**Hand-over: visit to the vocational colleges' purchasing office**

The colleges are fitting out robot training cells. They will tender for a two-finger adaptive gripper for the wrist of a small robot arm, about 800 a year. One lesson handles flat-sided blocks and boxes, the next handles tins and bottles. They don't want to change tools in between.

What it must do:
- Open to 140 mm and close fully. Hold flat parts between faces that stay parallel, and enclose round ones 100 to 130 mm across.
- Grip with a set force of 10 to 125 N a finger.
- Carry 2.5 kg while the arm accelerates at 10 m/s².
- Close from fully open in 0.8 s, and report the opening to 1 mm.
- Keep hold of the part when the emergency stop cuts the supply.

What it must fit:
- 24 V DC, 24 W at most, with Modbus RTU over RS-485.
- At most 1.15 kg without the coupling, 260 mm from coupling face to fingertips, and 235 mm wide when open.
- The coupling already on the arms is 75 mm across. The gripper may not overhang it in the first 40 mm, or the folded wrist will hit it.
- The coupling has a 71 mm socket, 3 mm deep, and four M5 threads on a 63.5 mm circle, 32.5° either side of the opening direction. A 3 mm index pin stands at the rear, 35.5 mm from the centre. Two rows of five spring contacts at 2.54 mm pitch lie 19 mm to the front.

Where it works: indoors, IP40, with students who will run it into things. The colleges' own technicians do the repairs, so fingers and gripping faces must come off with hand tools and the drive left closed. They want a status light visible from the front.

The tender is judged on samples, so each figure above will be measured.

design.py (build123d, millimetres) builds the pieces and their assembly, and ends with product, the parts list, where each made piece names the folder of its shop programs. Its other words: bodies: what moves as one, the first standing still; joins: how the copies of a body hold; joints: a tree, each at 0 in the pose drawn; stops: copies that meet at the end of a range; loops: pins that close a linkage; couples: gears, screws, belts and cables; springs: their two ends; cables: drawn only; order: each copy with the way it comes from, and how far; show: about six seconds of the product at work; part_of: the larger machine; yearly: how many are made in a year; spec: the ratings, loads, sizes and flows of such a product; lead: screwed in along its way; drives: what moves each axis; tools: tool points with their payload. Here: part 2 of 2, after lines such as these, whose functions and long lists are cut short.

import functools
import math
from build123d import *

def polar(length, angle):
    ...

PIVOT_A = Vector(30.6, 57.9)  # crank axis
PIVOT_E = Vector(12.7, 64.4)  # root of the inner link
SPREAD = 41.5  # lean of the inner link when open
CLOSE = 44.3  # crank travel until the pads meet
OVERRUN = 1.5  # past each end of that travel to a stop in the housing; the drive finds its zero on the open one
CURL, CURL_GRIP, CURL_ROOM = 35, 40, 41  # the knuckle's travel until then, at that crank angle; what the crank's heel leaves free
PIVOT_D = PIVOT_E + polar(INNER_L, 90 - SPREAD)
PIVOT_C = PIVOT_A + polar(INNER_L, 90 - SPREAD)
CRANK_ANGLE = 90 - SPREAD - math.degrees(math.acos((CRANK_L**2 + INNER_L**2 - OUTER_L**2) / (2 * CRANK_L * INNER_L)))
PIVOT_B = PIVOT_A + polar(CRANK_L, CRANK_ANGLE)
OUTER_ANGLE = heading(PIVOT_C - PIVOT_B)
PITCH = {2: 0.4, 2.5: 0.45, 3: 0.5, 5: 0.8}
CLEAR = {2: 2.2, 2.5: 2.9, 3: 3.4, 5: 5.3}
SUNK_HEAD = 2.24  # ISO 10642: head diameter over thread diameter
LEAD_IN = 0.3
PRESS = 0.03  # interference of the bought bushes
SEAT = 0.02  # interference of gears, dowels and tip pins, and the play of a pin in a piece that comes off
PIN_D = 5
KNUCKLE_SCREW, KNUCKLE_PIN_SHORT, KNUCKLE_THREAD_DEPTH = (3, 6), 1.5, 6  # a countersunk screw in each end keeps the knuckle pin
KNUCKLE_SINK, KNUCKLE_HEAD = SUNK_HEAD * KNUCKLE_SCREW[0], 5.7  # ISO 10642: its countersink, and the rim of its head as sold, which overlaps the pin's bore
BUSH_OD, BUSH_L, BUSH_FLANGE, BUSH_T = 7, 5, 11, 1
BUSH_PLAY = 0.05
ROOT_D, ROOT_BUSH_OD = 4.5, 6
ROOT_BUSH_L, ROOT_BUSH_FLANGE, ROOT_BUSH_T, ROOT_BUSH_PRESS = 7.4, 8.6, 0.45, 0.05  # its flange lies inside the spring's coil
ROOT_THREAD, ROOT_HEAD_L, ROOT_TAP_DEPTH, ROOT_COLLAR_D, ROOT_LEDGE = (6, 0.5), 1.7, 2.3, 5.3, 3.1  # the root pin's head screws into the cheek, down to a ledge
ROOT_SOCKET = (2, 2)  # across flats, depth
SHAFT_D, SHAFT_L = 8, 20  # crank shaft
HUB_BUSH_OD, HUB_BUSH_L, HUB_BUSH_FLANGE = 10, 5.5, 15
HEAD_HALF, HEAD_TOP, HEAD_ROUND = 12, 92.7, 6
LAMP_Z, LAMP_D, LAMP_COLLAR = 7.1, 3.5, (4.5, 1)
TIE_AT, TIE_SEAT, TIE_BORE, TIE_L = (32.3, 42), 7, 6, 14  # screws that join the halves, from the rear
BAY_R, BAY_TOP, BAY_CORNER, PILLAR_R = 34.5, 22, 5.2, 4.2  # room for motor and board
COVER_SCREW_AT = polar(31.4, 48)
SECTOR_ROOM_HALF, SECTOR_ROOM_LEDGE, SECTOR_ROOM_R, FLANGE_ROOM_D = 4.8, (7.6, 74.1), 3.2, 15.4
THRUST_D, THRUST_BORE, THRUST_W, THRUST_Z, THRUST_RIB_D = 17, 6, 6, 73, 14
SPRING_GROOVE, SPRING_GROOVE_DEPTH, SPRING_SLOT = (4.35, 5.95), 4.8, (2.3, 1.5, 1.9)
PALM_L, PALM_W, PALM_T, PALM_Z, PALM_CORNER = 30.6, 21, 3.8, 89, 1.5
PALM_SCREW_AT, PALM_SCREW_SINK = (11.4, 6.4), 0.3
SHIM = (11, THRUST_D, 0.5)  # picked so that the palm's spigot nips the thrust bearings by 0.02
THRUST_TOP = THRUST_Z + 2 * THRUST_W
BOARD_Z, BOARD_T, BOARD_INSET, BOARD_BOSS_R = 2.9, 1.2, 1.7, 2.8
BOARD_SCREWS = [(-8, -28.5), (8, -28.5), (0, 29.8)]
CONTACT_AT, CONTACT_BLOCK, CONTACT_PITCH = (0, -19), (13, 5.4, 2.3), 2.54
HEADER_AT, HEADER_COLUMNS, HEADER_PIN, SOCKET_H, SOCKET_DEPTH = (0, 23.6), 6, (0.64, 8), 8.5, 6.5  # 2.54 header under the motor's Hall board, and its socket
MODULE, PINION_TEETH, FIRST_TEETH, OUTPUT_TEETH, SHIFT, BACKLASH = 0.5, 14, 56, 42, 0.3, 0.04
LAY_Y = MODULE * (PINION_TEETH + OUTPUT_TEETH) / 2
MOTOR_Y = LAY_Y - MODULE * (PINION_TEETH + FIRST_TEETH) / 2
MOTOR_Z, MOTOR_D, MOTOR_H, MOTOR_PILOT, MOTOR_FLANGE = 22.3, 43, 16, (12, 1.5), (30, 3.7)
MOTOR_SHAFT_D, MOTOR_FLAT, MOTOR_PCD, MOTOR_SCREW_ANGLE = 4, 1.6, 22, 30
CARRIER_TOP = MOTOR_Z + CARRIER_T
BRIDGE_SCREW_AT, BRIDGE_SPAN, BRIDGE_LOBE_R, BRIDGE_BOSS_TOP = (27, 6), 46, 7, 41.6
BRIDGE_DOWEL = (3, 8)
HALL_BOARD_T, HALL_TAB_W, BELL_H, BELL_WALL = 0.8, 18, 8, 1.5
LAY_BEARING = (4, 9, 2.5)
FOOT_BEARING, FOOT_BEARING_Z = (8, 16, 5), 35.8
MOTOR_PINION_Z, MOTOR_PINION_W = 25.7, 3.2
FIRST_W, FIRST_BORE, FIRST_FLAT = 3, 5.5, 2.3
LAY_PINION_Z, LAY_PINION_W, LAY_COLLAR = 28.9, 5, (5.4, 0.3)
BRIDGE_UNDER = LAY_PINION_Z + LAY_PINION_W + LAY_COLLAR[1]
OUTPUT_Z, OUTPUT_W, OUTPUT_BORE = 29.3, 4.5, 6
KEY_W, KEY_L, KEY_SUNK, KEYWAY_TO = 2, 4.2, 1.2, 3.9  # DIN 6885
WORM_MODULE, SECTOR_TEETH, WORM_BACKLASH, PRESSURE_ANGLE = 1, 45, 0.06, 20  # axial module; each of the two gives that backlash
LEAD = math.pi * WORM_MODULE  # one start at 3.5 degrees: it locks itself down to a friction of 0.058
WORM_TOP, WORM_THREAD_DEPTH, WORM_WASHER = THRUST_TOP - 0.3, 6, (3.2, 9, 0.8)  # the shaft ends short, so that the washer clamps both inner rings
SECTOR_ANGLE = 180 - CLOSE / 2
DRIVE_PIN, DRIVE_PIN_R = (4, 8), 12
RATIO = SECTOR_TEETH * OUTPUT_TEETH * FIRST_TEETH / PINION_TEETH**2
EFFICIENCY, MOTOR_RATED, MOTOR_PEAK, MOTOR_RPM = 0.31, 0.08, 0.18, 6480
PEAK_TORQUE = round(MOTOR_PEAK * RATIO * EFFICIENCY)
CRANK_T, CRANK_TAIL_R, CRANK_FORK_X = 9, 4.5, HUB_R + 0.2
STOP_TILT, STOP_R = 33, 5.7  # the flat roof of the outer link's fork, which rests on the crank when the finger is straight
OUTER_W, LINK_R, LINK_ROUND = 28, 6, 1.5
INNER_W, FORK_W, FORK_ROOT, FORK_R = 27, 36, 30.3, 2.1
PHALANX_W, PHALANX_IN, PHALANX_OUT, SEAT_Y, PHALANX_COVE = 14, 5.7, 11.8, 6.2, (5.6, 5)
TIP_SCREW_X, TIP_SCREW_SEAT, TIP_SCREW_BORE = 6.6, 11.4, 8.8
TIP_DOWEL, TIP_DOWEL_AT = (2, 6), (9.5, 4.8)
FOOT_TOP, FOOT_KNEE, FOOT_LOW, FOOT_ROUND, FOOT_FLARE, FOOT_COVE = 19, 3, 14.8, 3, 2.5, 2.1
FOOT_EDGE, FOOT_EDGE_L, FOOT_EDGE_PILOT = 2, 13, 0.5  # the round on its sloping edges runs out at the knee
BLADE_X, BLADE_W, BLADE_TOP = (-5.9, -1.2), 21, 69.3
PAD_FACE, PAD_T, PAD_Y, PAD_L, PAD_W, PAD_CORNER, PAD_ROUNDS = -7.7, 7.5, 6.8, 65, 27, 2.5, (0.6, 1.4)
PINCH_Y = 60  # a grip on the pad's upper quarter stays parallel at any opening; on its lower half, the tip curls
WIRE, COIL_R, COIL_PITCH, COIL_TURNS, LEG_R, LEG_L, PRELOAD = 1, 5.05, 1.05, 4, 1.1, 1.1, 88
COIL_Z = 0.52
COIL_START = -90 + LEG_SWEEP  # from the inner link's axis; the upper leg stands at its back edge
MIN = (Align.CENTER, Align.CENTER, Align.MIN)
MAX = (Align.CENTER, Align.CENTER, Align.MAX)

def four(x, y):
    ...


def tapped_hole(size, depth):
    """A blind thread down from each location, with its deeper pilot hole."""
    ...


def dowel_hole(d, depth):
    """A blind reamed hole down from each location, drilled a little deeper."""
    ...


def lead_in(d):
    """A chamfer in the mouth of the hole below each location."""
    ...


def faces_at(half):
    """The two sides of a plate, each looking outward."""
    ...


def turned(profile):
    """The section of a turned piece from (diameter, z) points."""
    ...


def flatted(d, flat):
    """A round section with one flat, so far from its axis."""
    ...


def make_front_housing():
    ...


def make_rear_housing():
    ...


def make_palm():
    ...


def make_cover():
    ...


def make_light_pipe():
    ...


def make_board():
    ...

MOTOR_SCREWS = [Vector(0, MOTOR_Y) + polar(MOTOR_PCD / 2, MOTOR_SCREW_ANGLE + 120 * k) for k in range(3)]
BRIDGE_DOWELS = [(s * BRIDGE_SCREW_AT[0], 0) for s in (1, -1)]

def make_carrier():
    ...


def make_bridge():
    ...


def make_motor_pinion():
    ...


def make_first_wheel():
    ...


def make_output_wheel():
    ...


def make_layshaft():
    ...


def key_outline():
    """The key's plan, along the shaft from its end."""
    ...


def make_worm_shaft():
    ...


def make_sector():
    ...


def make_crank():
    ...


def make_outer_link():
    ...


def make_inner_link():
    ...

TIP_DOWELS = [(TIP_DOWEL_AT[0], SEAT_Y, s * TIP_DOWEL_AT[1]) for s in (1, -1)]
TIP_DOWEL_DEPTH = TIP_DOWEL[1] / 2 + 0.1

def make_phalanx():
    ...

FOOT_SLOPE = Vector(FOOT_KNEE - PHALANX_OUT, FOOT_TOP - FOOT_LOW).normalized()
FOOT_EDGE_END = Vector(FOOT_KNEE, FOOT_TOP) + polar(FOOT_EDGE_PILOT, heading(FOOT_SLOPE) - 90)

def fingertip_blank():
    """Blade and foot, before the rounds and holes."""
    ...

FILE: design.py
def make_fingertip():
    side = PHALANX_W / 2
    with BuildPart() as tip:
        add(fingertip_blank())
        with BuildSketch(Plane(FOOT_EDGE_END, (0, 0, 1), FOOT_SLOPE)) as edges:
            with Locations((side, 0), (-side, 0)):
                Rectangle(2 * FOOT_EDGE, FOOT_EDGE + FOOT_EDGE_PILOT, align=(Align.CENTER, Align.MAX))
            with Locations(*[(s * (side - FOOT_EDGE), -FOOT_EDGE - FOOT_EDGE_PILOT) for s in (1, -1)]):
                Circle(FOOT_EDGE, mode=Mode.SUBTRACT)
        extrude(amount=-FOOT_EDGE_L, mode=Mode.SUBTRACT)
        revolve(edges.sketch.faces(), Axis(FOOT_EDGE_END, (0, 0, 1)), -180, mode=Mode.SUBTRACT)
        with Locations(Pos(TIP_SCREW_X, FOOT_TOP + 1) * Rot(-90, 0, 0)):
            CounterBoreHole(CLEAR[5] / 2, TIP_SCREW_BORE / 2, FOOT_TOP + 1 - TIP_SCREW_SEAT)
        with Locations(*[Pos(at) * Rot(90, 0, 0) for at in TIP_DOWELS]):
            dowel_hole(TIP_DOWEL[0] + SEAT, TIP_DOWEL_DEPTH)
            lead_in(TIP_DOWEL[0] + SEAT)
    return tip.part


@functools.cache
def pad_form():
    with BuildPart() as form:
        with BuildSketch(Plane.YZ.offset(PAD_FACE)):
            with Locations((PAD_Y + PAD_L / 2, 0)):
                RectangleRounded(PAD_L, PAD_W, PAD_CORNER)
        extrude(amount=PAD_T)
        for end, r in zip((0, -1), PAD_ROUNDS):
            fillet(form.faces().sort_by(Axis.X)[end].edges(), r)
    return form.part


def make_pad():
    with BuildPart() as pad:
        add(pad_form())
        add(fingertip_blank(), mode=Mode.SUBTRACT)
    return pad.part


ROOT_PIN_L, KNUCKLE_PIN_L = FORK_W / 2 - SECTOR_ROOM_HALF - 0.4, OUTER_W - 2 * KNUCKLE_PIN_SHORT
KNUCKLE_MOUTH = KNUCKLE_SINK - 2 * KNUCKLE_PIN_SHORT  # each screw's head seats in the pin, and so can't squeeze the fork


def pin_profile(length):
    d, c = PIN_D, 0.15
    return [(0, -length), (d - 2 * LEAD_IN, -length), (d, LEAD_IN - length), (d, -c), (d - 2 * c, 0), (0, 0)]


def make_tip_pin():
    with BuildPart() as pin:
        revolve(turned(pin_profile(INNER_W)), Axis.Z)
    return pin.part


def make_knuckle_pin():
    size = KNUCKLE_SCREW[0]
    with BuildPart() as pin:
        revolve(turned(pin_profile(KNUCKLE_PIN_L)), Axis.Z)
        with Locations((0, 0, -KNUCKLE_PIN_L / 2)), Locations(*faces_at(KNUCKLE_PIN_L / 2)):
            tapped_hole(size, KNUCKLE_THREAD_DEPTH)
            Cone(size / 2, KNUCKLE_MOUTH / 2, (KNUCKLE_MOUTH - size) / 2, align=MAX, mode=Mode.SUBTRACT)
    return pin.part


def root_pin_profile():
    """From its tip: the journal, which also pilots it in the cheek; the collar; the threaded head."""
    d, head, c = ROOT_D - SEAT, ROOT_THREAD[0], LEAD_IN
    return [(0, -ROOT_PIN_L), (d - 2 * c, -ROOT_PIN_L), (d, c - ROOT_PIN_L), (d, -ROOT_LEDGE), (ROOT_COLLAR_D, -ROOT_LEDGE), (ROOT_COLLAR_D, -ROOT_HEAD_L - (head - ROOT_COLLAR_D) / 2),
            (head, -ROOT_HEAD_L), (head, -c), (head - 2 * c, 0), (0, 0)]


def make_root_pin():
    key, depth = ROOT_SOCKET
    with BuildPart() as pin:
        revolve(turned(root_pin_profile()), Axis.Z)
        Cylinder(key / 2, depth + 0.8, align=MAX, mode=Mode.SUBTRACT)
        with BuildSketch():
            RegularPolygon(key / 2, 6, major_radius=False)
        extrude(amount=-depth, mode=Mode.SUBTRACT)
    return pin.part


def root_bush_profile():
    """Pressed in, its bore closes to the running fit."""
    bore, outside, end = ROOT_D + BUSH_PLAY + ROOT_BUSH_PRESS, ROOT_BUSH_OD + ROOT_BUSH_PRESS, ROOT_BUSH_T - ROOT_BUSH_L
    return [(bore, end), (outside - 2 * LEAD_IN, end), (outside, end + LEAD_IN), (outside, 0), (ROOT_BUSH_FLANGE, 0), (ROOT_BUSH_FLANGE, ROOT_BUSH_T), (bore, ROOT_BUSH_T)]


def make_root_bush():
    with BuildPart() as bush:
        revolve(turned(root_bush_profile()), Axis.Z)
    return bush.part


def spring_runs(hand):
    """The coil, then its leg down into the housing and its leg up into the link; z = 0 is the groove's floor. hand is -1 for left and 1 for right."""
    coil = Edge.make_helix(COIL_PITCH, COIL_PITCH * COIL_TURNS, COIL_R, (0, 0, COIL_Z), lefthand=hand < 0).rotate(Axis.Z, -hand * COIL_START)
    runs = [Wire([coil])]
    for end, way in ((0, -1), (1, 1)):
        start, along = coil @ end, (coil % end) * way
        bend = Edge.make_tangent_arc(start, along, start + Vector(along.X, along.Y, way) * LEG_R)
        runs.append(Wire([bend, Edge.make_line(bend @ 1, bend @ 1 + (bend % 1) * LEG_L)]))
    return runs


def torsion_spring(hand):
    with BuildPart() as spring:
        for k, run in enumerate(spring_runs(hand)):
            with BuildSketch(Plane(run @ 0, polar(1, -hand * COIL_START), run % 0)):
                Rectangle(WIRE, WIRE)
            sweep(path=run, is_frenet=k == 0)
    return spring.part


def make_finger_spring():
    return torsion_spring(-1)


def make_mirrored_spring():
    return torsion_spring(1)


# ================================================================ Bought parts
def header_pins():
    return GridLocations(CONTACT_PITCH, CONTACT_PITCH, HEADER_COLUMNS, 2)


def make_motor_stator():
    """Flange, wound core and Hall board of the flat motor; a tab of that board carries the header for phases and sensors."""
    (pilot_d, pilot_h), (flange_d, flange_h), (pin, pin_l), reach = MOTOR_PILOT, MOTOR_FLANGE, HEADER_PIN, HEADER_AT[1] - MOTOR_Y
    with BuildPart() as stator:
        Cylinder((pilot_d - 0.03) / 2, pilot_h, align=MIN)
        Cylinder(flange_d / 2, flange_h, align=MAX)
        Cylinder(7, MOTOR_H - 2, align=MAX)
        with Locations((0, 0, -flange_h)):
            Cylinder(MOTOR_D / 2 - 0.5, HALL_BOARD_T, align=MAX)
            Box(HALL_TAB_W, reach + 3.5, HALL_BOARD_T, align=(Align.CENTER, Align.MIN, Align.MAX))
        with Locations((HEADER_AT[0], reach, -flange_h - HALL_BOARD_T)):
            Box(HEADER_COLUMNS * CONTACT_PITCH, 2 * CONTACT_PITCH, CONTACT_PITCH, align=MAX)
            with header_pins():
                Box(pin, pin, CONTACT_PITCH + pin_l, align=MAX)
        with BuildSketch(Plane.XY.offset(-8)):
            with PolarLocations(13, 18):
                RectangleRounded(13, 2, 0.5)
            with PolarLocations(15, 18):
                RectangleRounded(6, 3.8, 1.2)
        extrude(amount=-6)
        Hole(MOTOR_SHAFT_D / 2 + 0.03)
        with PolarLocations(MOTOR_PCD / 2, 3, MOTOR_SCREW_ANGLE):
            Cylinder(3 / 2, flange_h + 0.5, align=MAX, mode=Mode.SUBTRACT)
    return stator.part


def make_motor_rotor():
    """The thin magnet bell and its flatted shaft."""
    with BuildPart() as rotor:
        with Locations((0, 0, -MOTOR_H)):
            Cylinder(MOTOR_D / 2, BELL_H, align=MIN)
            with Locations((0, 0, 1)):
                Cylinder(MOTOR_D / 2 - BELL_WALL, MOTOR_H, align=MIN, mode=Mode.SUBTRACT)
            Cylinder(MOTOR_SHAFT_D / 2, MOTOR_H + MOTOR_PINION_Z - MOTOR_Z, align=MIN)
        extrude(Plane.XY.offset(MOTOR_PINION_Z - MOTOR_Z) * flatted(MOTOR_SHAFT_D - 0.03, MOTOR_FLAT - 0.015), MOTOR_PINION_W)
    return rotor.part


def bearing_rings(bore, outside, width):
    """The inner ring, and the outer ring with its balls and shields."""
    race, pitch_r, ball_r = round(bore + (outside - bore) * 0.325, 1), (bore + outside) / 4, (outside - bore) * 0.14
    with BuildPart() as inner:
        Cylinder(race / 2, width, align=MIN)
        Hole(bore / 2)
        with Locations((0, 0, width / 2)):
            Torus(pitch_r, ball_r + 0.04, mode=Mode.SUBTRACT)
    with BuildPart() as outer:
        Cylinder(outside / 2, width, align=MIN)
        Hole(race / 2 + 0.05)
        with Locations((0, 0, width / 2)):
            Torus(pitch_r, ball_r)
        with Locations((0, 0, 0.15), (0, 0, width - 0.15)):
            Cylinder((outside + bore - race) / 2, 0.3, mode=Mode.SUBTRACT)
    return inner.part, outer.part


def flanged_bush(bore, housing, length, flange, thick):
    """Sold oversize for a housing of its nominal size."""
    outside = housing + PRESS
    with BuildPart() as bush:
        revolve(turned([(bore + BUSH_PLAY, thick - length), (outside - 2 * LEAD_IN, thick - length), (outside, thick - length + 0.5), (outside, 0), (flange, 0), (flange, thick),
                        (bore + 2 * LEAD_IN, thick), (bore + BUSH_PLAY, thick - LEAD_IN)]), Axis.Z)
    return bush.part


def dowel(d, length):
    c = d / 10
    with BuildPart() as pin:
        revolve(turned([(0, 0), (d - 2 * c, 0), (d, c), (d, length - c), (d - 2 * c, length), (0, length)]), Axis.Z)
    return pin.part


def screw(size, length, head, key):
    """head: (diameter, z) points from the shank outward; key: the socket's size across flats."""
    top = head[-1][1]
    with BuildPart() as part:
        revolve(turned([(0, -length), (0.76 * size, -length), (size, 0.12 * size - length), *head, (0, top)]), Axis.Z)
        with BuildSketch(Plane.XY.offset(top)):
            RegularPolygon(key / 2, 6, major_radius=False)
        extrude(amount=-0.45 * size, mode=Mode.SUBTRACT)
    return part.part


def cap_screw(size, length):
    d, key = {2: (3.8, 1.5), 3: (5.5, 2.5), 5: (8.5, 4)}[size]
    return screw(size, length, [(size, 0), (d, 0), (d, 0.9 * size), (d - size / 6, size)], key)


def sunk_screw(size, length):
    return screw(size, length, [(size, (1 - SUNK_HEAD) * size / 2), (SUNK_HEAD * size, 0)], {2.5: 1.5, 3: 2}[size])


def make_knuckle_screw():
    size, length = KNUCKLE_SCREW
    return screw(size, length, [(size, (size - KNUCKLE_SINK) / 2), (KNUCKLE_HEAD, (KNUCKLE_HEAD - KNUCKLE_SINK) / 2), (KNUCKLE_HEAD, 0)], 2)


def button_screw(length):
    return screw(3, length, [(3, 0), (5.7, 0), (5.7, 0.25), (5.2, 0.66), (4, 1.3), (2.5, 1.65)], 2)


def washer(bore, outside, thick):
    with BuildPart() as ring:
        Cylinder(outside / 2, thick, align=MIN)
        Hole(bore / 2)
    return ring.part


def make_key():
    with BuildPart() as key:
        extrude(key_outline(), KEY_W)
        split(bisect_by=Plane.XZ, keep=Keep.BOTTOM)
    return key.part


def make_contact_block():
    """Hangs under the board: ten flat gold contacts for the coupling's spring pins."""
    with BuildPart() as block:
        Box(*CONTACT_BLOCK, align=MAX)
        with Locations((0, 0, -CONTACT_BLOCK[2])), GridLocations(CONTACT_PITCH, CONTACT_PITCH, 5, 2):
            Cylinder(0.95, 0.3, align=MAX)
    return block.part


def make_motor_socket():
    """Each contact has a funnel that gathers its pin."""
    pin = HEADER_PIN[0]
    with BuildPart() as socket:
        Box(HEADER_COLUMNS * CONTACT_PITCH + 0.4, 2 * CONTACT_PITCH, SOCKET_H, align=MIN)
        with Locations((0, 0, SOCKET_H)), header_pins():
            Box(pin, pin, SOCKET_DEPTH, align=MAX, mode=Mode.SUBTRACT)
            Cone(pin / 2, 1, 1 - pin / 2, align=MAX, mode=Mode.SUBTRACT)
    return socket.part


# ================================================================ Assembly
SIDES = (Location(), Rot(0, 0, 180))  # right finger, left finger


def frames(at, angle=0.0):
    """A link's frame on each finger: x along the link, z along its pivots."""
    return [side * Plane((at.X, 0, at.Y), (polar(1, angle).X, 0, polar(1, angle).Y), (0, -1, 0)).location for side in SIDES]


def cheeks(at, half):
    """Both ends of a pivot on each finger, looking outward."""
    return [frame * face.location for frame in frames(at) for face in faces_at(half)]


def point(at, side=1, y=0):
    return [side * at.X, side * y, at.Y]


LAMP_SEAT = math.sqrt(BAY_R**2 - (LAMP_COLLAR[0] / 2) ** 2)
BOARD_TOP = BOARD_Z + BOARD_T
SPRING_FLOOR = HEAD_HALF - SPRING_GROOVE_DEPTH
SPRING_FRAMES = {hand: [frame * Rot(flip, 0, 0) * Pos(0, 0, SPRING_FLOOR) for frame in frames(PIVOT_E, 90 - SPREAD)] for hand, flip in ((-1, 0), (1, 180))}
SECTOR_FRAMES = [frame * Rot(flip, 0, 0) for frame, flip in zip(frames(PIVOT_A, SECTOR_ANGLE), (0, 180))]
LAY_BEARINGS = [Pos(0, LAY_Y, CARRIER_TOP - LAY_BEARING[2]), Pos(0, LAY_Y, BRIDGE_UNDER)]
THRUST_BEARINGS = [Pos(0, 0, THRUST_Z + k * THRUST_W) for k in (0, 1)]

if __name__ == "__main__":
    crank, sector, outer_link, inner_link = make_crank(), make_sector(), make_outer_link(), make_inner_link()
    phalanx, fingertip, pad, finger_spring, mirrored_spring = make_phalanx(), make_fingertip(), make_pad(), make_finger_spring(), make_mirrored_spring()
    tip_pin, knuckle_pin, root_pin, root_bush = make_tip_pin(), make_knuckle_pin(), make_root_pin(), make_root_bush()
    pivot_bush = flanged_bush(PIN_D, BUSH_OD, BUSH_L, BUSH_FLANGE, BUSH_T)
    hub_bush = flanged_bush(SHAFT_D, HUB_BUSH_OD, HUB_BUSH_L, HUB_BUSH_FLANGE, BUSH_T)
    lay_inner, lay_outer = bearing_rings(*LAY_BEARING)
    foot_inner, foot_outer = bearing_rings(*FOOT_BEARING)
    thrust_inner, thrust_outer = bearing_rings(THRUST_BORE, THRUST_D, THRUST_W)
    crank_shaft, drive_pin, bridge_dowel, tip_dowel = dowel(SHAFT_D, SHAFT_L), dowel(*DRIVE_PIN), dowel(*BRIDGE_DOWEL), dowel(*TIP_DOWEL)
    tie_screw, bridge_screw, tip_screw, board_screw = cap_screw(3, TIE_L), cap_screw(3, 20), cap_screw(5, 12), cap_screw(2, 4)
    palm_screw, cover_screw, motor_screw, knuckle_screw = sunk_screw(2.5, 8), sunk_screw(3, 8), sunk_screw(3, 6), make_knuckle_screw()
    assembly = Compound(children=[
        Location() * make_front_housing(),  # Front housing-1
        Location() * make_rear_housing(),  # Rear housing-1
        Pos(0, 0, PALM_Z) * make_palm(),  # Palm-1
        Location() * make_cover(),  # Bottom cover-1
        Pos(0, -LAMP_SEAT, LAMP_Z) * Rot(90, 0, 0) * make_light_pipe(),  # Light pipe-1
        Pos(0, 0, BOARD_Z) * make_board(),  # Control board-1
        Pos(*CONTACT_AT, BOARD_Z) * make_contact_block(),  # Contact block-1
        Pos(*HEADER_AT, BOARD_TOP) * make_motor_socket(),  # Motor socket-1
        Pos(0, 0, MOTOR_Z) * make_carrier(),  # Motor carrier-1
        Pos(0, 0, CARRIER_TOP) * make_bridge(),  # Gear bridge-1
        Pos(0, MOTOR_Y, MOTOR_Z) * make_motor_stator(),  # Motor stator-1
        Pos(0, MOTOR_Y, MOTOR_Z) * make_motor_rotor(),  # Motor rotor-1
        Pos(0, MOTOR_Y, MOTOR_PINION_Z) * make_motor_pinion(),  # Motor pinion-1
        Pos(0, LAY_Y, LAY_PINION_Z) * make_layshaft(),  # Layshaft-1
        Pos(0, LAY_Y, LAY_PINION_Z - FIRST_W) * make_first_wheel(),  # First wheel-1
        Pos(0, 0, OUTPUT_Z) * Rot(0, 0, 90) * make_output_wheel(),  # Output wheel-1
        Pos(0, 0, PIVOT_A.Y) * make_worm_shaft(),  # Worm shaft-1
        Plane((0, OUTPUT_BORE / 2 - KEY_SUNK, OUTPUT_Z), (-1, 0, 0), (0, 1, 0)).location * make_key(),  # Key-1
        Pos(0, 0, THRUST_TOP) * washer(*WORM_WASHER),  # Worm washer-1
        Pos(0, 0, THRUST_TOP) * washer(*SHIM),  # Thrust shim-1
        Pos(0, 0, THRUST_TOP + WORM_WASHER[2]) * button_screw(6),  # Worm screw-1
        *[at * lay_inner for at in LAY_BEARINGS],  # Lay bearing inner
        *[at * lay_outer for at in LAY_BEARINGS],  # Lay bearing outer
        Pos(0, 0, FOOT_BEARING_Z) * foot_inner,  # Foot bearing inner-1
        Pos(0, 0, FOOT_BEARING_Z) * foot_outer,  # Foot bearing outer-1
        *[at * thrust_inner for at in THRUST_BEARINGS],  # Thrust bearing inner
        *[at * thrust_outer for at in THRUST_BEARINGS],  # Thrust bearing outer
        *[Pos(*at, MOTOR_Z) * bridge_dowel for at in BRIDGE_DOWELS],  # Bridge dowel
        *[at * Pos(0, 0, -SHAFT_L / 2) * crank_shaft for at in frames(PIVOT_A)],  # Crank shaft
        *[at * crank for at in frames(PIVOT_A, CRANK_ANGLE)],  # Crank
        *[at * sector for at in SECTOR_FRAMES],  # Sector
        *[at * Pos(DRIVE_PIN_R, 0, -DRIVE_PIN[1] / 2) * drive_pin for at in frames(PIVOT_A, SECTOR_ANGLE)],  # Drive pin
        *[at * hub_bush for at in cheeks(PIVOT_A, CRANK_T / 2)],  # Hub bush
        *[at * outer_link for at in frames(PIVOT_B, OUTER_ANGLE)],  # Outer link
        *[at * inner_link for at in frames(PIVOT_E, 90 - SPREAD)],  # Inner link
        *[at * phalanx for at in frames(PIVOT_D)],  # Phalanx
        *[at * fingertip for at in frames(PIVOT_D)],  # Fingertip
        *[at * pad for at in frames(PIVOT_D)],  # Pad
        *[at * finger_spring for at in SPRING_FRAMES[-1]],  # Finger spring
        *[at * mirrored_spring for at in SPRING_FRAMES[1]],  # Mirrored spring
        *[at * pivot_bush for at in cheeks(PIVOT_B, CRANK_T / 2) + cheeks(PIVOT_C, PHALANX_W / 2) + cheeks(PIVOT_D, PHALANX_W / 2)],  # Pivot bush
        *[at * root_bush for at in cheeks(PIVOT_E, HEAD_HALF)],  # Root bush
        *[at * knuckle_pin for at in cheeks(PIVOT_B, KNUCKLE_PIN_L / 2)[::3]],  # Knuckle pin
        *[at * knuckle_screw for at in cheeks(PIVOT_B, OUTER_W / 2)],  # Knuckle screw
        *[at * tip_pin for at in cheeks(PIVOT_C, INNER_W / 2)[::3] + cheeks(PIVOT_D, INNER_W / 2)[::3]],  # Tip pin
        *[at * root_pin for at in cheeks(PIVOT_E, FORK_W / 2)],  # Root pin
        *[at * Pos(p) * Rot(-90, 0, 0) * Pos(0, 0, -TIP_DOWEL[1] / 2) * tip_dowel for at in frames(PIVOT_D) for p in TIP_DOWELS],  # Tip dowel
        *[at * Pos(TIP_SCREW_X, TIP_SCREW_SEAT) * Rot(-90, 0, 0) * tip_screw for at in frames(PIVOT_D)],  # Tip screw
        *[Pos(s * TIE_AT[0], TIE_SEAT, TIE_AT[1]) * Rot(-90, 0, 0) * tie_screw for s in (1, -1)],  # Housing screw
        *[Pos(*at, MOTOR_Z) * Rot(180, 0, 0) * bridge_screw for at in four(*BRIDGE_SCREW_AT)],  # Bridge screw
        *[Pos(at.X, at.Y, CARRIER_TOP - 0.1) * motor_screw for at in MOTOR_SCREWS],  # Motor screw
        *[Pos(*at, PALM_Z + PALM_T - PALM_SCREW_SINK) * palm_screw for at in four(*PALM_SCREW_AT)],  # Palm screw
        *[Pos(*at, 0.1) * Rot(180, 0, 0) * cover_screw for at in four(COVER_SCREW_AT.X, COVER_SCREW_AT.Y)],  # Cover screw
        *[Pos(*at, BOARD_TOP) * board_screw for at in BOARD_SCREWS],  # Board screw
    ])


# ================================================================ Product
def copies(name, *numbers):
    return [f"{name}-{n}" for n in numbers]


def made(name, material, finish, **more):
    return {name: {"folder": name.lower().replace(" ", "_"), "material": material, "finish": finish, **more}}


def bought(name, what, **more):
    return {name: {"bought": what, **more}}


def fine_thread(male, start, end):
    return {"male": male, "d": ROOT_THREAD[0], "pitch": ROOT_THREAD[1], "from": [0, 0, start], "to": [0, 0, end]}


def put(names, way=None, travel=30):
    return {"put": [names] if isinstance(names, str) else names, **({"from": list(way), "travel": travel} if way else {})}


UP, DOWN, FRONT, REAR = (0, 0, 1), (0, 0, -1), (0, -1, 0), (0, 1, 0)
ALLOY, BLACK, BRIGHT = "aluminium 6061-T6", "black anodised", "aluminium"
BUSHING = {"material": "filled pa6 with solid lubricant", "finish": "dark grey plastic"}
MOTOR = "flat brushless outrunner motor 43 x 16, 24 V 50 W, 0.031 N m/A, 0.55 ohm, rotor 58 g cm2, with Hall board and 2 x 6 pin header"
THRUST_BEARING, SMALL_BEARING = "angular contact ball bearing 706, 6 x 17 x 6, one of a matched pair", "open miniature ball bearing 618/4, 4 x 9 x 2.5"
FINGERS = [(1, "right", 1), (2, "left", -1)]
STRAIGHT = {"right curl": 0, "left curl": 0}  # the springs keep both knuckles on their stops until an object meets an inner link, or a pad low down


def pair(name, n, row=0):
    """The two copies on finger n; row counts the pivots B, C and D."""
    return copies(name, 4 * row + 2 * n - 1, 4 * row + 2 * n)


def finger_bodies(n, hand):
    return {f"{hand} crank": [f"Crank-{n}", f"Sector-{n}", f"Drive pin-{n}", *pair("Hub bush", n), *pair("Pivot bush", n)],
            f"{hand} outer link": [f"Outer link-{n}", f"Knuckle pin-{n}", *pair("Knuckle screw", n), f"Tip pin-{n}"],
            f"{hand} inner link": [f"Inner link-{n}", f"Tip pin-{n + 2}", *pair("Root pin", n)],
            f"{hand} tip": [f"Phalanx-{n}", f"Fingertip-{n}", f"Pad-{n}", f"Tip screw-{n}", *pair("Tip dowel", n), *pair("Pivot bush", n, 1), *pair("Pivot bush", n, 2)]}


def finger_joins(n):
    pressed = {f"Crank-{n}": [f"Drive pin-{n}", *pair("Hub bush", n), *pair("Pivot bush", n)], f"Sector-{n}": [f"Drive pin-{n}", *pair("Hub bush", n)],
               f"Outer link-{n}": [f"Tip pin-{n}"], f"Inner link-{n}": [f"Tip pin-{n + 2}"],
               f"Phalanx-{n}": [*pair("Tip dowel", n), *pair("Pivot bush", n, 1), *pair("Pivot bush", n, 2)],
               "Front housing-1": [f"Crank shaft-{n}", f"Root bush-{3 * n - 2}"], "Rear housing-1": [f"Root bush-{n + 1}"]}
    return [[part, seat, "press"] for seat, parts in pressed.items() for part in parts] + [[f"Pad-{n}", f"Fingertip-{n}", "overmould"]]


def finger_joints(n, hand, side):
    def hinge(name, on, moves, at, way, **more):
        return {"name": name, "type": "hinge", "on": on, "moves": moves, "at": point(at, side), "axis": [0, way * side, 0], **more}

    return [hinge("grip" if side > 0 else "left grip", "body", f"{hand} crank", PIVOT_A, -1, range=[-OVERRUN, CLOSE], after=STRAIGHT),
            # The knuckle has its whole range near closed; further open, the tip meets the outer link first.
            hinge(f"{hand} curl", f"{hand} crank", f"{hand} outer link", PIVOT_B, 1, range=[0, CURL], after={"grip": CURL_GRIP}, holds_by=[f"Outer link-{n}", f"Crank-{n}"]),
            hinge(f"{hand} tip pivot", f"{hand} outer link", f"{hand} tip", PIVOT_C, -1),
            hinge(f"{hand} root", "body", f"{hand} inner link", PIVOT_E, -1)]


def finger_springs(n, hand):
    for name, coil in (("Finger spring", -1), ("Mirrored spring", 1)):
        low, high = (list((SPRING_FRAMES[coil][n - 1] * Pos(leg @ 1)).position) for leg in spring_runs(coil)[1:])
        yield {"copy": f"{name}-{n}", "from": ["body", low], "to": [f"{hand} inner link", high]}


def from_both_sides(name, n, side, row=0):
    return [put(copy, (0, way * side, 0), 15) for copy, way in zip(pair(name, n, row), (-1, 1))]


def crank_steps(n, hand, side):
    """The sector goes in with its spot to the front. The drive pin is pressed by a stepped punch, which stops on the crank."""
    inward = polar(1, CRANK_ANGLE + 180)
    return [{"group": f"{hand} crank", "steps": [put(f"Crank-{n}"), put(f"Sector-{n}", point(inward, side), 30), *from_both_sides("Hub bush", n, side), put(f"Drive pin-{n}", FRONT, 12), *from_both_sides("Pivot bush", n, side)]},
            put(f"Crank shaft-{n}", REAR, 25), put(f"@{hand} crank", REAR, 25)]

def finger_steps(n, hand, side):
    # The springs lie free in their grooves. Slid on upright, the inner link catches both legs and winds them the first 42 degrees, with 40 N;
    # pinned, it winds the rest as it is swung out. Here it comes on at its open angle
    return [put(f"Finger spring-{n}", (0, -side, 0), 12), put(f"Mirrored spring-{n}", (0, side, 0), 12), put(f"Inner link-{n}", point(polar(1, 90 - SPREAD), side), 45), *from_both_sides("Root pin", n, side),
            put(f"Outer link-{n}", point(polar(1, OUTER_ANGLE - STOP_TILT), side), 30), put(f"Knuckle pin-{n}", FRONT), *from_both_sides("Knuckle screw", n, side),
            {"group": f"{hand} phalanx", "steps": [put(f"Phalanx-{n}"), *from_both_sides("Pivot bush", n, side, 1), *from_both_sides("Pivot bush", n, side, 2), put(pair("Tip dowel", n), UP, 8)]},
            put(f"@{hand} phalanx", point(polar(1, OUTER_ANGLE), side)), put(copies("Tip pin", n, n + 2), FRONT),
            {"group": f"{hand} fingertip", "steps": [put(f"Fingertip-{n}"), {"put": [f"Pad-{n}"], "in_place": "poured"}]},  # moulded under pressure on the primed blade
            put(f"@{hand} fingertip", UP, 10), put(f"Tip screw-{n}", UP, 20)]


product = {
    "name": "Two-finger adaptive gripper, 140 mm stroke",
    "yearly": 800,
    "part_of": "robot arm",
    "pieces": {
        **made("Front housing", ALLOY, BLACK), **made("Rear housing", ALLOY, BLACK), **made("Bottom cover", ALLOY, BLACK), **made("Palm", ALLOY, BRIGHT),
        **made("Light pipe", "acrylic", "#58c8ff plastic"),  # clear, and lit blue by the lamp behind it
        **made("Control board", "FR4", "green plastic"),
        **made("Motor carrier", ALLOY, BRIGHT), **made("Gear bridge", ALLOY, BRIGHT),
        **made("Motor pinion", "alloy steel 42CrMo4", "steel"), **made("First wheel", "alloy steel 42CrMo4", "steel"),
        **made("Layshaft", "alloy steel 42CrMo4", "steel"), **made("Output wheel", "alloy steel 42CrMo4", "steel"),
        **made("Worm shaft", "case-hardening steel 16MnCr5", "steel"), **made("Sector", "phosphor bronze", "bronze"),  # hard-rolled CuSn8 plate
        **made("Crank", "aluminium 7075-T6", BRIGHT), **made("Outer link", ALLOY, BLACK), **made("Phalanx", ALLOY, BLACK),
        **made("Inner link", ALLOY, BLACK, threads=[fine_thread(False, s * FORK_W / 2, s * (FORK_W / 2 - ROOT_TAP_DEPTH)) for s in (1, -1)]),
        **made("Fingertip", ALLOY, BRIGHT), **made("Pad", "silicone", "black rubber"),
        **made("Finger spring", "spring steel", "blackened steel"), **made("Mirrored spring", "spring steel", "blackened steel"), **made("Root bush", "acetal (POM)", "black plastic"),
        **made("Tip pin", "stainless steel 303", "stainless steel"), **made("Knuckle pin", "stainless steel 303", "stainless steel"),
        **made("Root pin", "stainless steel 303", "stainless steel", threads=[fine_thread(True, 0, -ROOT_HEAD_L)]),
        **bought("Motor stator", MOTOR, material="steel", finish="copper", grams=40,
                 threads=[{"male": False, "d": 3, "pitch": PITCH[3], "from": [at.X, at.Y - MOTOR_Y, 0], "to": [at.X, at.Y - MOTOR_Y, -MOTOR_FLANGE[1] - 0.5]} for at in MOTOR_SCREWS]),
        **bought("Motor rotor", MOTOR, material="steel", finish="steel", grams=18),
        **bought("Lay bearing inner", SMALL_BEARING, material="steel", finish="steel", grams=0.2), **bought("Lay bearing outer", SMALL_BEARING, material="steel", finish="steel", grams=0.5),
        **bought("Foot bearing inner", "BEARING 688"), **bought("Foot bearing outer", "BEARING 688"),
        **bought("Thrust bearing inner", THRUST_BEARING, material="steel", finish="steel", grams=1.7), **bought("Thrust bearing outer", THRUST_BEARING, material="steel", finish="steel", grams=4.3),
        **bought("Pivot bush", "flanged plain bush 5 x 7 x 5, flange 11, plastic", grams=0.22, **BUSHING),
        **bought("Hub bush", "flanged plain bush 8 x 10 x 5.5, flange 15, plastic", grams=0.4, **BUSHING),
        **bought("Crank shaft", "hardened dowel pin 8 m6 x 20, steel, ISO 8734", material="hardened steel, 60 HRC", finish="ground steel", grams=7.9),
        **bought("Key", "parallel key DIN6885 AB 2 x 2, cut to 4.2, steel C45", material="steel", finish="steel", grams=0.1),
        **bought("Drive pin", "ISO2338 4x8"), **bought("Bridge dowel", "ISO2338 3x8"), **bought("Tip dowel", "ISO2338 2x6"),
        **bought("Worm washer", "large or penny washer ISO7093 M3, 9 x 0.8, zinc steel", material="mild steel", finish="zinc steel", grams=0.35),
        **bought("Thrust shim", "shim ring 11 x 17 x 0.5, steel, DIN 988", material="steel", finish="steel", grams=0.5),
        **bought("Worm screw", "ISO7380 M3x6"),  # this, every other screw and the root pins are set with medium threadlocker
        **bought("Housing screw", f"ISO4762 M3x{TIE_L}"), **bought("Bridge screw", "ISO4762 M3x20"), **bought("Tip screw", "ISO4762 M5x12", finish="stainless steel"), **bought("Board screw", "ISO4762 M2x4"),
        **bought("Palm screw", "ISO10642 M2.5x8", finish="stainless steel"), **bought("Cover screw", "ISO10642 M3x8"), **bought("Motor screw", "ISO10642 M3x6"),
        **bought("Knuckle screw", "ISO10642 M{}x{}".format(*KNUCKLE_SCREW), finish="stainless steel"),
        **bought("Contact block", "target connector for spring pins, 2 x 5, 2.54 pitch, 2 A a contact", material="PBT", finish="gold", grams=0.6),
        **bought("Motor socket", "pin header, female 2x6, 2.54 mm pitch, 8.5 mm high, 3 A a contact", material="PBT", finish="black plastic", grams=0.9),
    },
    "bodies": {
        "body": ["Front housing-1"],
        "rotor": ["Motor rotor-1", "Motor pinion-1"],
        "layshaft": ["Layshaft-1", "First wheel-1", *copies("Lay bearing inner", 1, 2)],
        "worm": ["Worm shaft-1", "Output wheel-1", "Key-1", "Worm washer-1", "Worm screw-1", "Foot bearing inner-1", *copies("Thrust bearing inner", 1, 2)],
        **finger_bodies(1, "right"), **finger_bodies(2, "left"),
    },
    "joins": [
        ["Light pipe-1", "Front housing-1", "glue"], ["Motor pinion-1", "Motor rotor-1", "glue"], ["First wheel-1", "Layshaft-1", "press"], ["Output wheel-1", "Worm shaft-1", "press"],
        ["Lay bearing inner-1", "Layshaft-1", "press"], ["Lay bearing outer-2", "Gear bridge-1", "press"], ["Foot bearing inner-1", "Worm shaft-1", "press"],
        *[[pin, "Motor carrier-1", "press"] for pin in copies("Bridge dowel", 1, 2)], *[[part, "Control board-1", "solder"] for part in ("Contact block-1", "Motor socket-1")],
        *finger_joins(1), *finger_joins(2),
    ],
    "joints": [
        *finger_joints(*FINGERS[0]), *finger_joints(*FINGERS[1]),
        {"name": "worm", "type": "hinge", "on": "body", "moves": "worm", "at": [0, 0, PIVOT_A.Y], "axis": UP},
        {"name": "layshaft", "type": "hinge", "on": "body", "moves": "layshaft", "at": [0, LAY_Y, LAY_PINION_Z], "axis": UP},
        {"name": "rotor", "type": "hinge", "on": "body", "moves": "rotor", "at": [0, MOTOR_Y, MOTOR_Z], "axis": UP},
    ],
    "loops": [{"between": [f"{hand} tip", f"{hand} inner link"], "at": point(PIVOT_D, side), "axis": REAR} for _, hand, side in FINGERS],
    "couples": [
        {"follows": "worm", "drive": "grip", "ratio": SECTOR_TEETH, "between": ["Worm shaft-1", "Sector-1"]},
        {"follows": "left grip", "drive": "worm", "ratio": 1 / SECTOR_TEETH, "between": ["Sector-2", "Worm shaft-1"]},
        {"follows": "layshaft", "drive": "worm", "ratio": -OUTPUT_TEETH / PINION_TEETH, "between": ["Layshaft-1", "Output wheel-1"]},
        {"follows": "rotor", "drive": "layshaft", "ratio": -FIRST_TEETH / PINION_TEETH, "between": ["Motor pinion-1", "First wheel-1"]},
    ],
    # In a pinch the pads meet first; curled tips let the cranks run on to the closed stop. Both sectors stop on both halves
    "stops": [{"joint": "grip", "at": CLOSE, "between": ["Pad-1", "Pad-2"]}, *[{"joint": "grip", "at": at, "between": ["Sector-1", "Front housing-1"]} for at in (-OVERRUN, CLOSE + OVERRUN)],
              *[{"joint": f"{hand} curl", "at": at, "between": [f"Outer link-{n}", f"{other}-{n}"]} for n, hand, _ in FINGERS for at, other in ((0, "Crank"), (CURL, "Phalanx"))]],
    "springs": [spring for n, hand, _ in FINGERS for spring in finger_springs(n, hand)],
    # For both cranks together; the motor's peak takes 5.8 A. The worm locks itself, so there is no brake. On meeting a part at full speed the bridge
    # stops the rotor (1.3 J) at that current within 1.2 mm a pad, and the board's chopper burns what comes back.
    "drives": [{"joint": "grip", "by": ["Motor stator-1", "Motor rotor-1"], "rated": round(MOTOR_RATED * RATIO * EFFICIENCY, 1), "peak": PEAK_TORQUE, "speed": round(6 * MOTOR_RPM / RATIO)}],
    "tools": [{"on": "Pad-1", "at": point(PIVOT_D + Vector(PAD_FACE, PINCH_Y)), "payload_kg": 2.5}],
    # Rails: 24 V, 1 A peak, from the wrist through the contact block (two contacts a pole), a fuse and a reverse diode;
    #   3.3 V, 0.2 A, from the board's step-down converter; an isolated 3.3 V inside the RS-485 transceiver.
    # Motor: three phases, 5.8 A peak (22 W at stall), from the board's 8 A bridge through the motor socket (two contacts a phase).
    # Hall sensors: 3.3 V, return and three signals to the processor, through the same socket.
    # Braking: above 28.5 V, clear of the supply's limit of 28, the processor's comparator switches 6.8 ohm (120 W, for 20 ms) across the 24 V rail.
    # The motor's header plugs straight into the board as the cover goes on, so no cable lies inside.
    # The lamp sits on the board behind the light pipe. There is no stop button: the robot cuts the 24 V, and the worm holds the grip.
    "cables": [],
    "order": [
        put("Front housing-1"), put("Light pipe-1", REAR, 8), put(copies("Root bush", 1, 4), FRONT, 10),
        *crank_steps(*FINGERS[0]), *crank_steps(*FINGERS[1]),
        put("Rear housing-1", REAR, 45), put(copies("Root bush", 2, 3), REAR, 10), put(copies("Housing screw", 1, 2), REAR, 35),
        # The greased worm is screwed in between the sectors while both cranks lie on their open stops: that times the fingers, and a sector that is the wrong way round won't let it in.
        {**put("Worm shaft-1", DOWN, 84), "lead": LEAD, "at": [0, 0, PIVOT_A.Y]},
        put(["Thrust bearing outer-1", "Thrust bearing inner-1"], UP, 22), put(["Thrust bearing outer-2", "Thrust bearing inner-2"], UP, 16), put("Worm washer-1", UP, 10), put("Worm screw-1", UP, 15),
        # While the foot bearing and the output wheel are pressed on, the worm's end screw stands on the anvil.
        {"group": "bridge", "steps": [put("Gear bridge-1"), put(["Lay bearing outer-2", "Lay bearing inner-2"], DOWN, 12)]},
        put("@bridge", DOWN, 42), put(["Foot bearing outer-1", "Foot bearing inner-1"], DOWN, 40), put("Key-1", DOWN, 35), put("Output wheel-1", DOWN, 35),
        put("Thrust shim-1", UP, 10), put("Palm-1", UP, 10), put(copies("Palm screw", 1, 2, 3, 4), UP, 12),
        {"group": "layshaft", "steps": [put("Layshaft-1"), put("First wheel-1", DOWN, 10), put(["Lay bearing outer-1", "Lay bearing inner-1"], DOWN, 5)]},
        # The bridge dowels are pressed down to the anvil, flush with the carrier's underside.
        {"group": "drive", "steps": [
            put("Motor carrier-1"), put(copies("Bridge dowel", 1, 2), UP, 8),
            put(["Motor stator-1", "Motor rotor-1"], DOWN, 15), put(copies("Motor screw", 1, 2, 3), UP, 10), put("Motor pinion-1", UP, 8), put("@layshaft", UP, 10)]},
        put("@drive", DOWN, 36), put(copies("Bridge screw", 1, 2, 3, 4), DOWN, 45),
        {"group": "board", "steps": [put("Control board-1"), put("Contact block-1", DOWN, 5), put("Motor socket-1", UP, 5)]},
        {"group": "cover", "steps": [put("Bottom cover-1"), put("@board", UP, 10), put(copies("Board screw", 1, 2, 3), UP, 10)]},
        put("@cover", DOWN, 20), put(copies("Cover screw", 1, 2, 3, 4), DOWN, 12),
        *finger_steps(*FINGERS[0]), *finger_steps(*FINGERS[1]),
    ],
    "show": [
        {"move": {"grip": CLOSE, **STRAIGHT}, "light": True, "seconds": 1.5}, {"move": {"grip": 6, **STRAIGHT}, "seconds": 1.2},
        {"move": {"grip": CURL_GRIP, "right curl": 34, "left curl": 34}, "seconds": 1.8}, {"move": {"grip": 0, **STRAIGHT}, "seconds": 1.5},
    ],
    "spec": {"grams": 910, "volts": 24, "watts": 24, "ip": 40,
             "loads": [{"on": f"Fingertip-{n}", "newtons": 125, "way": [side, 0, 0], "at": point(PIVOT_D + Vector(BLADE_X[0], PINCH_Y), side)} for n, _, side in FINGERS]
             + [{"joint": "grip", "newton_metres": PEAK_TORQUE}]},
}
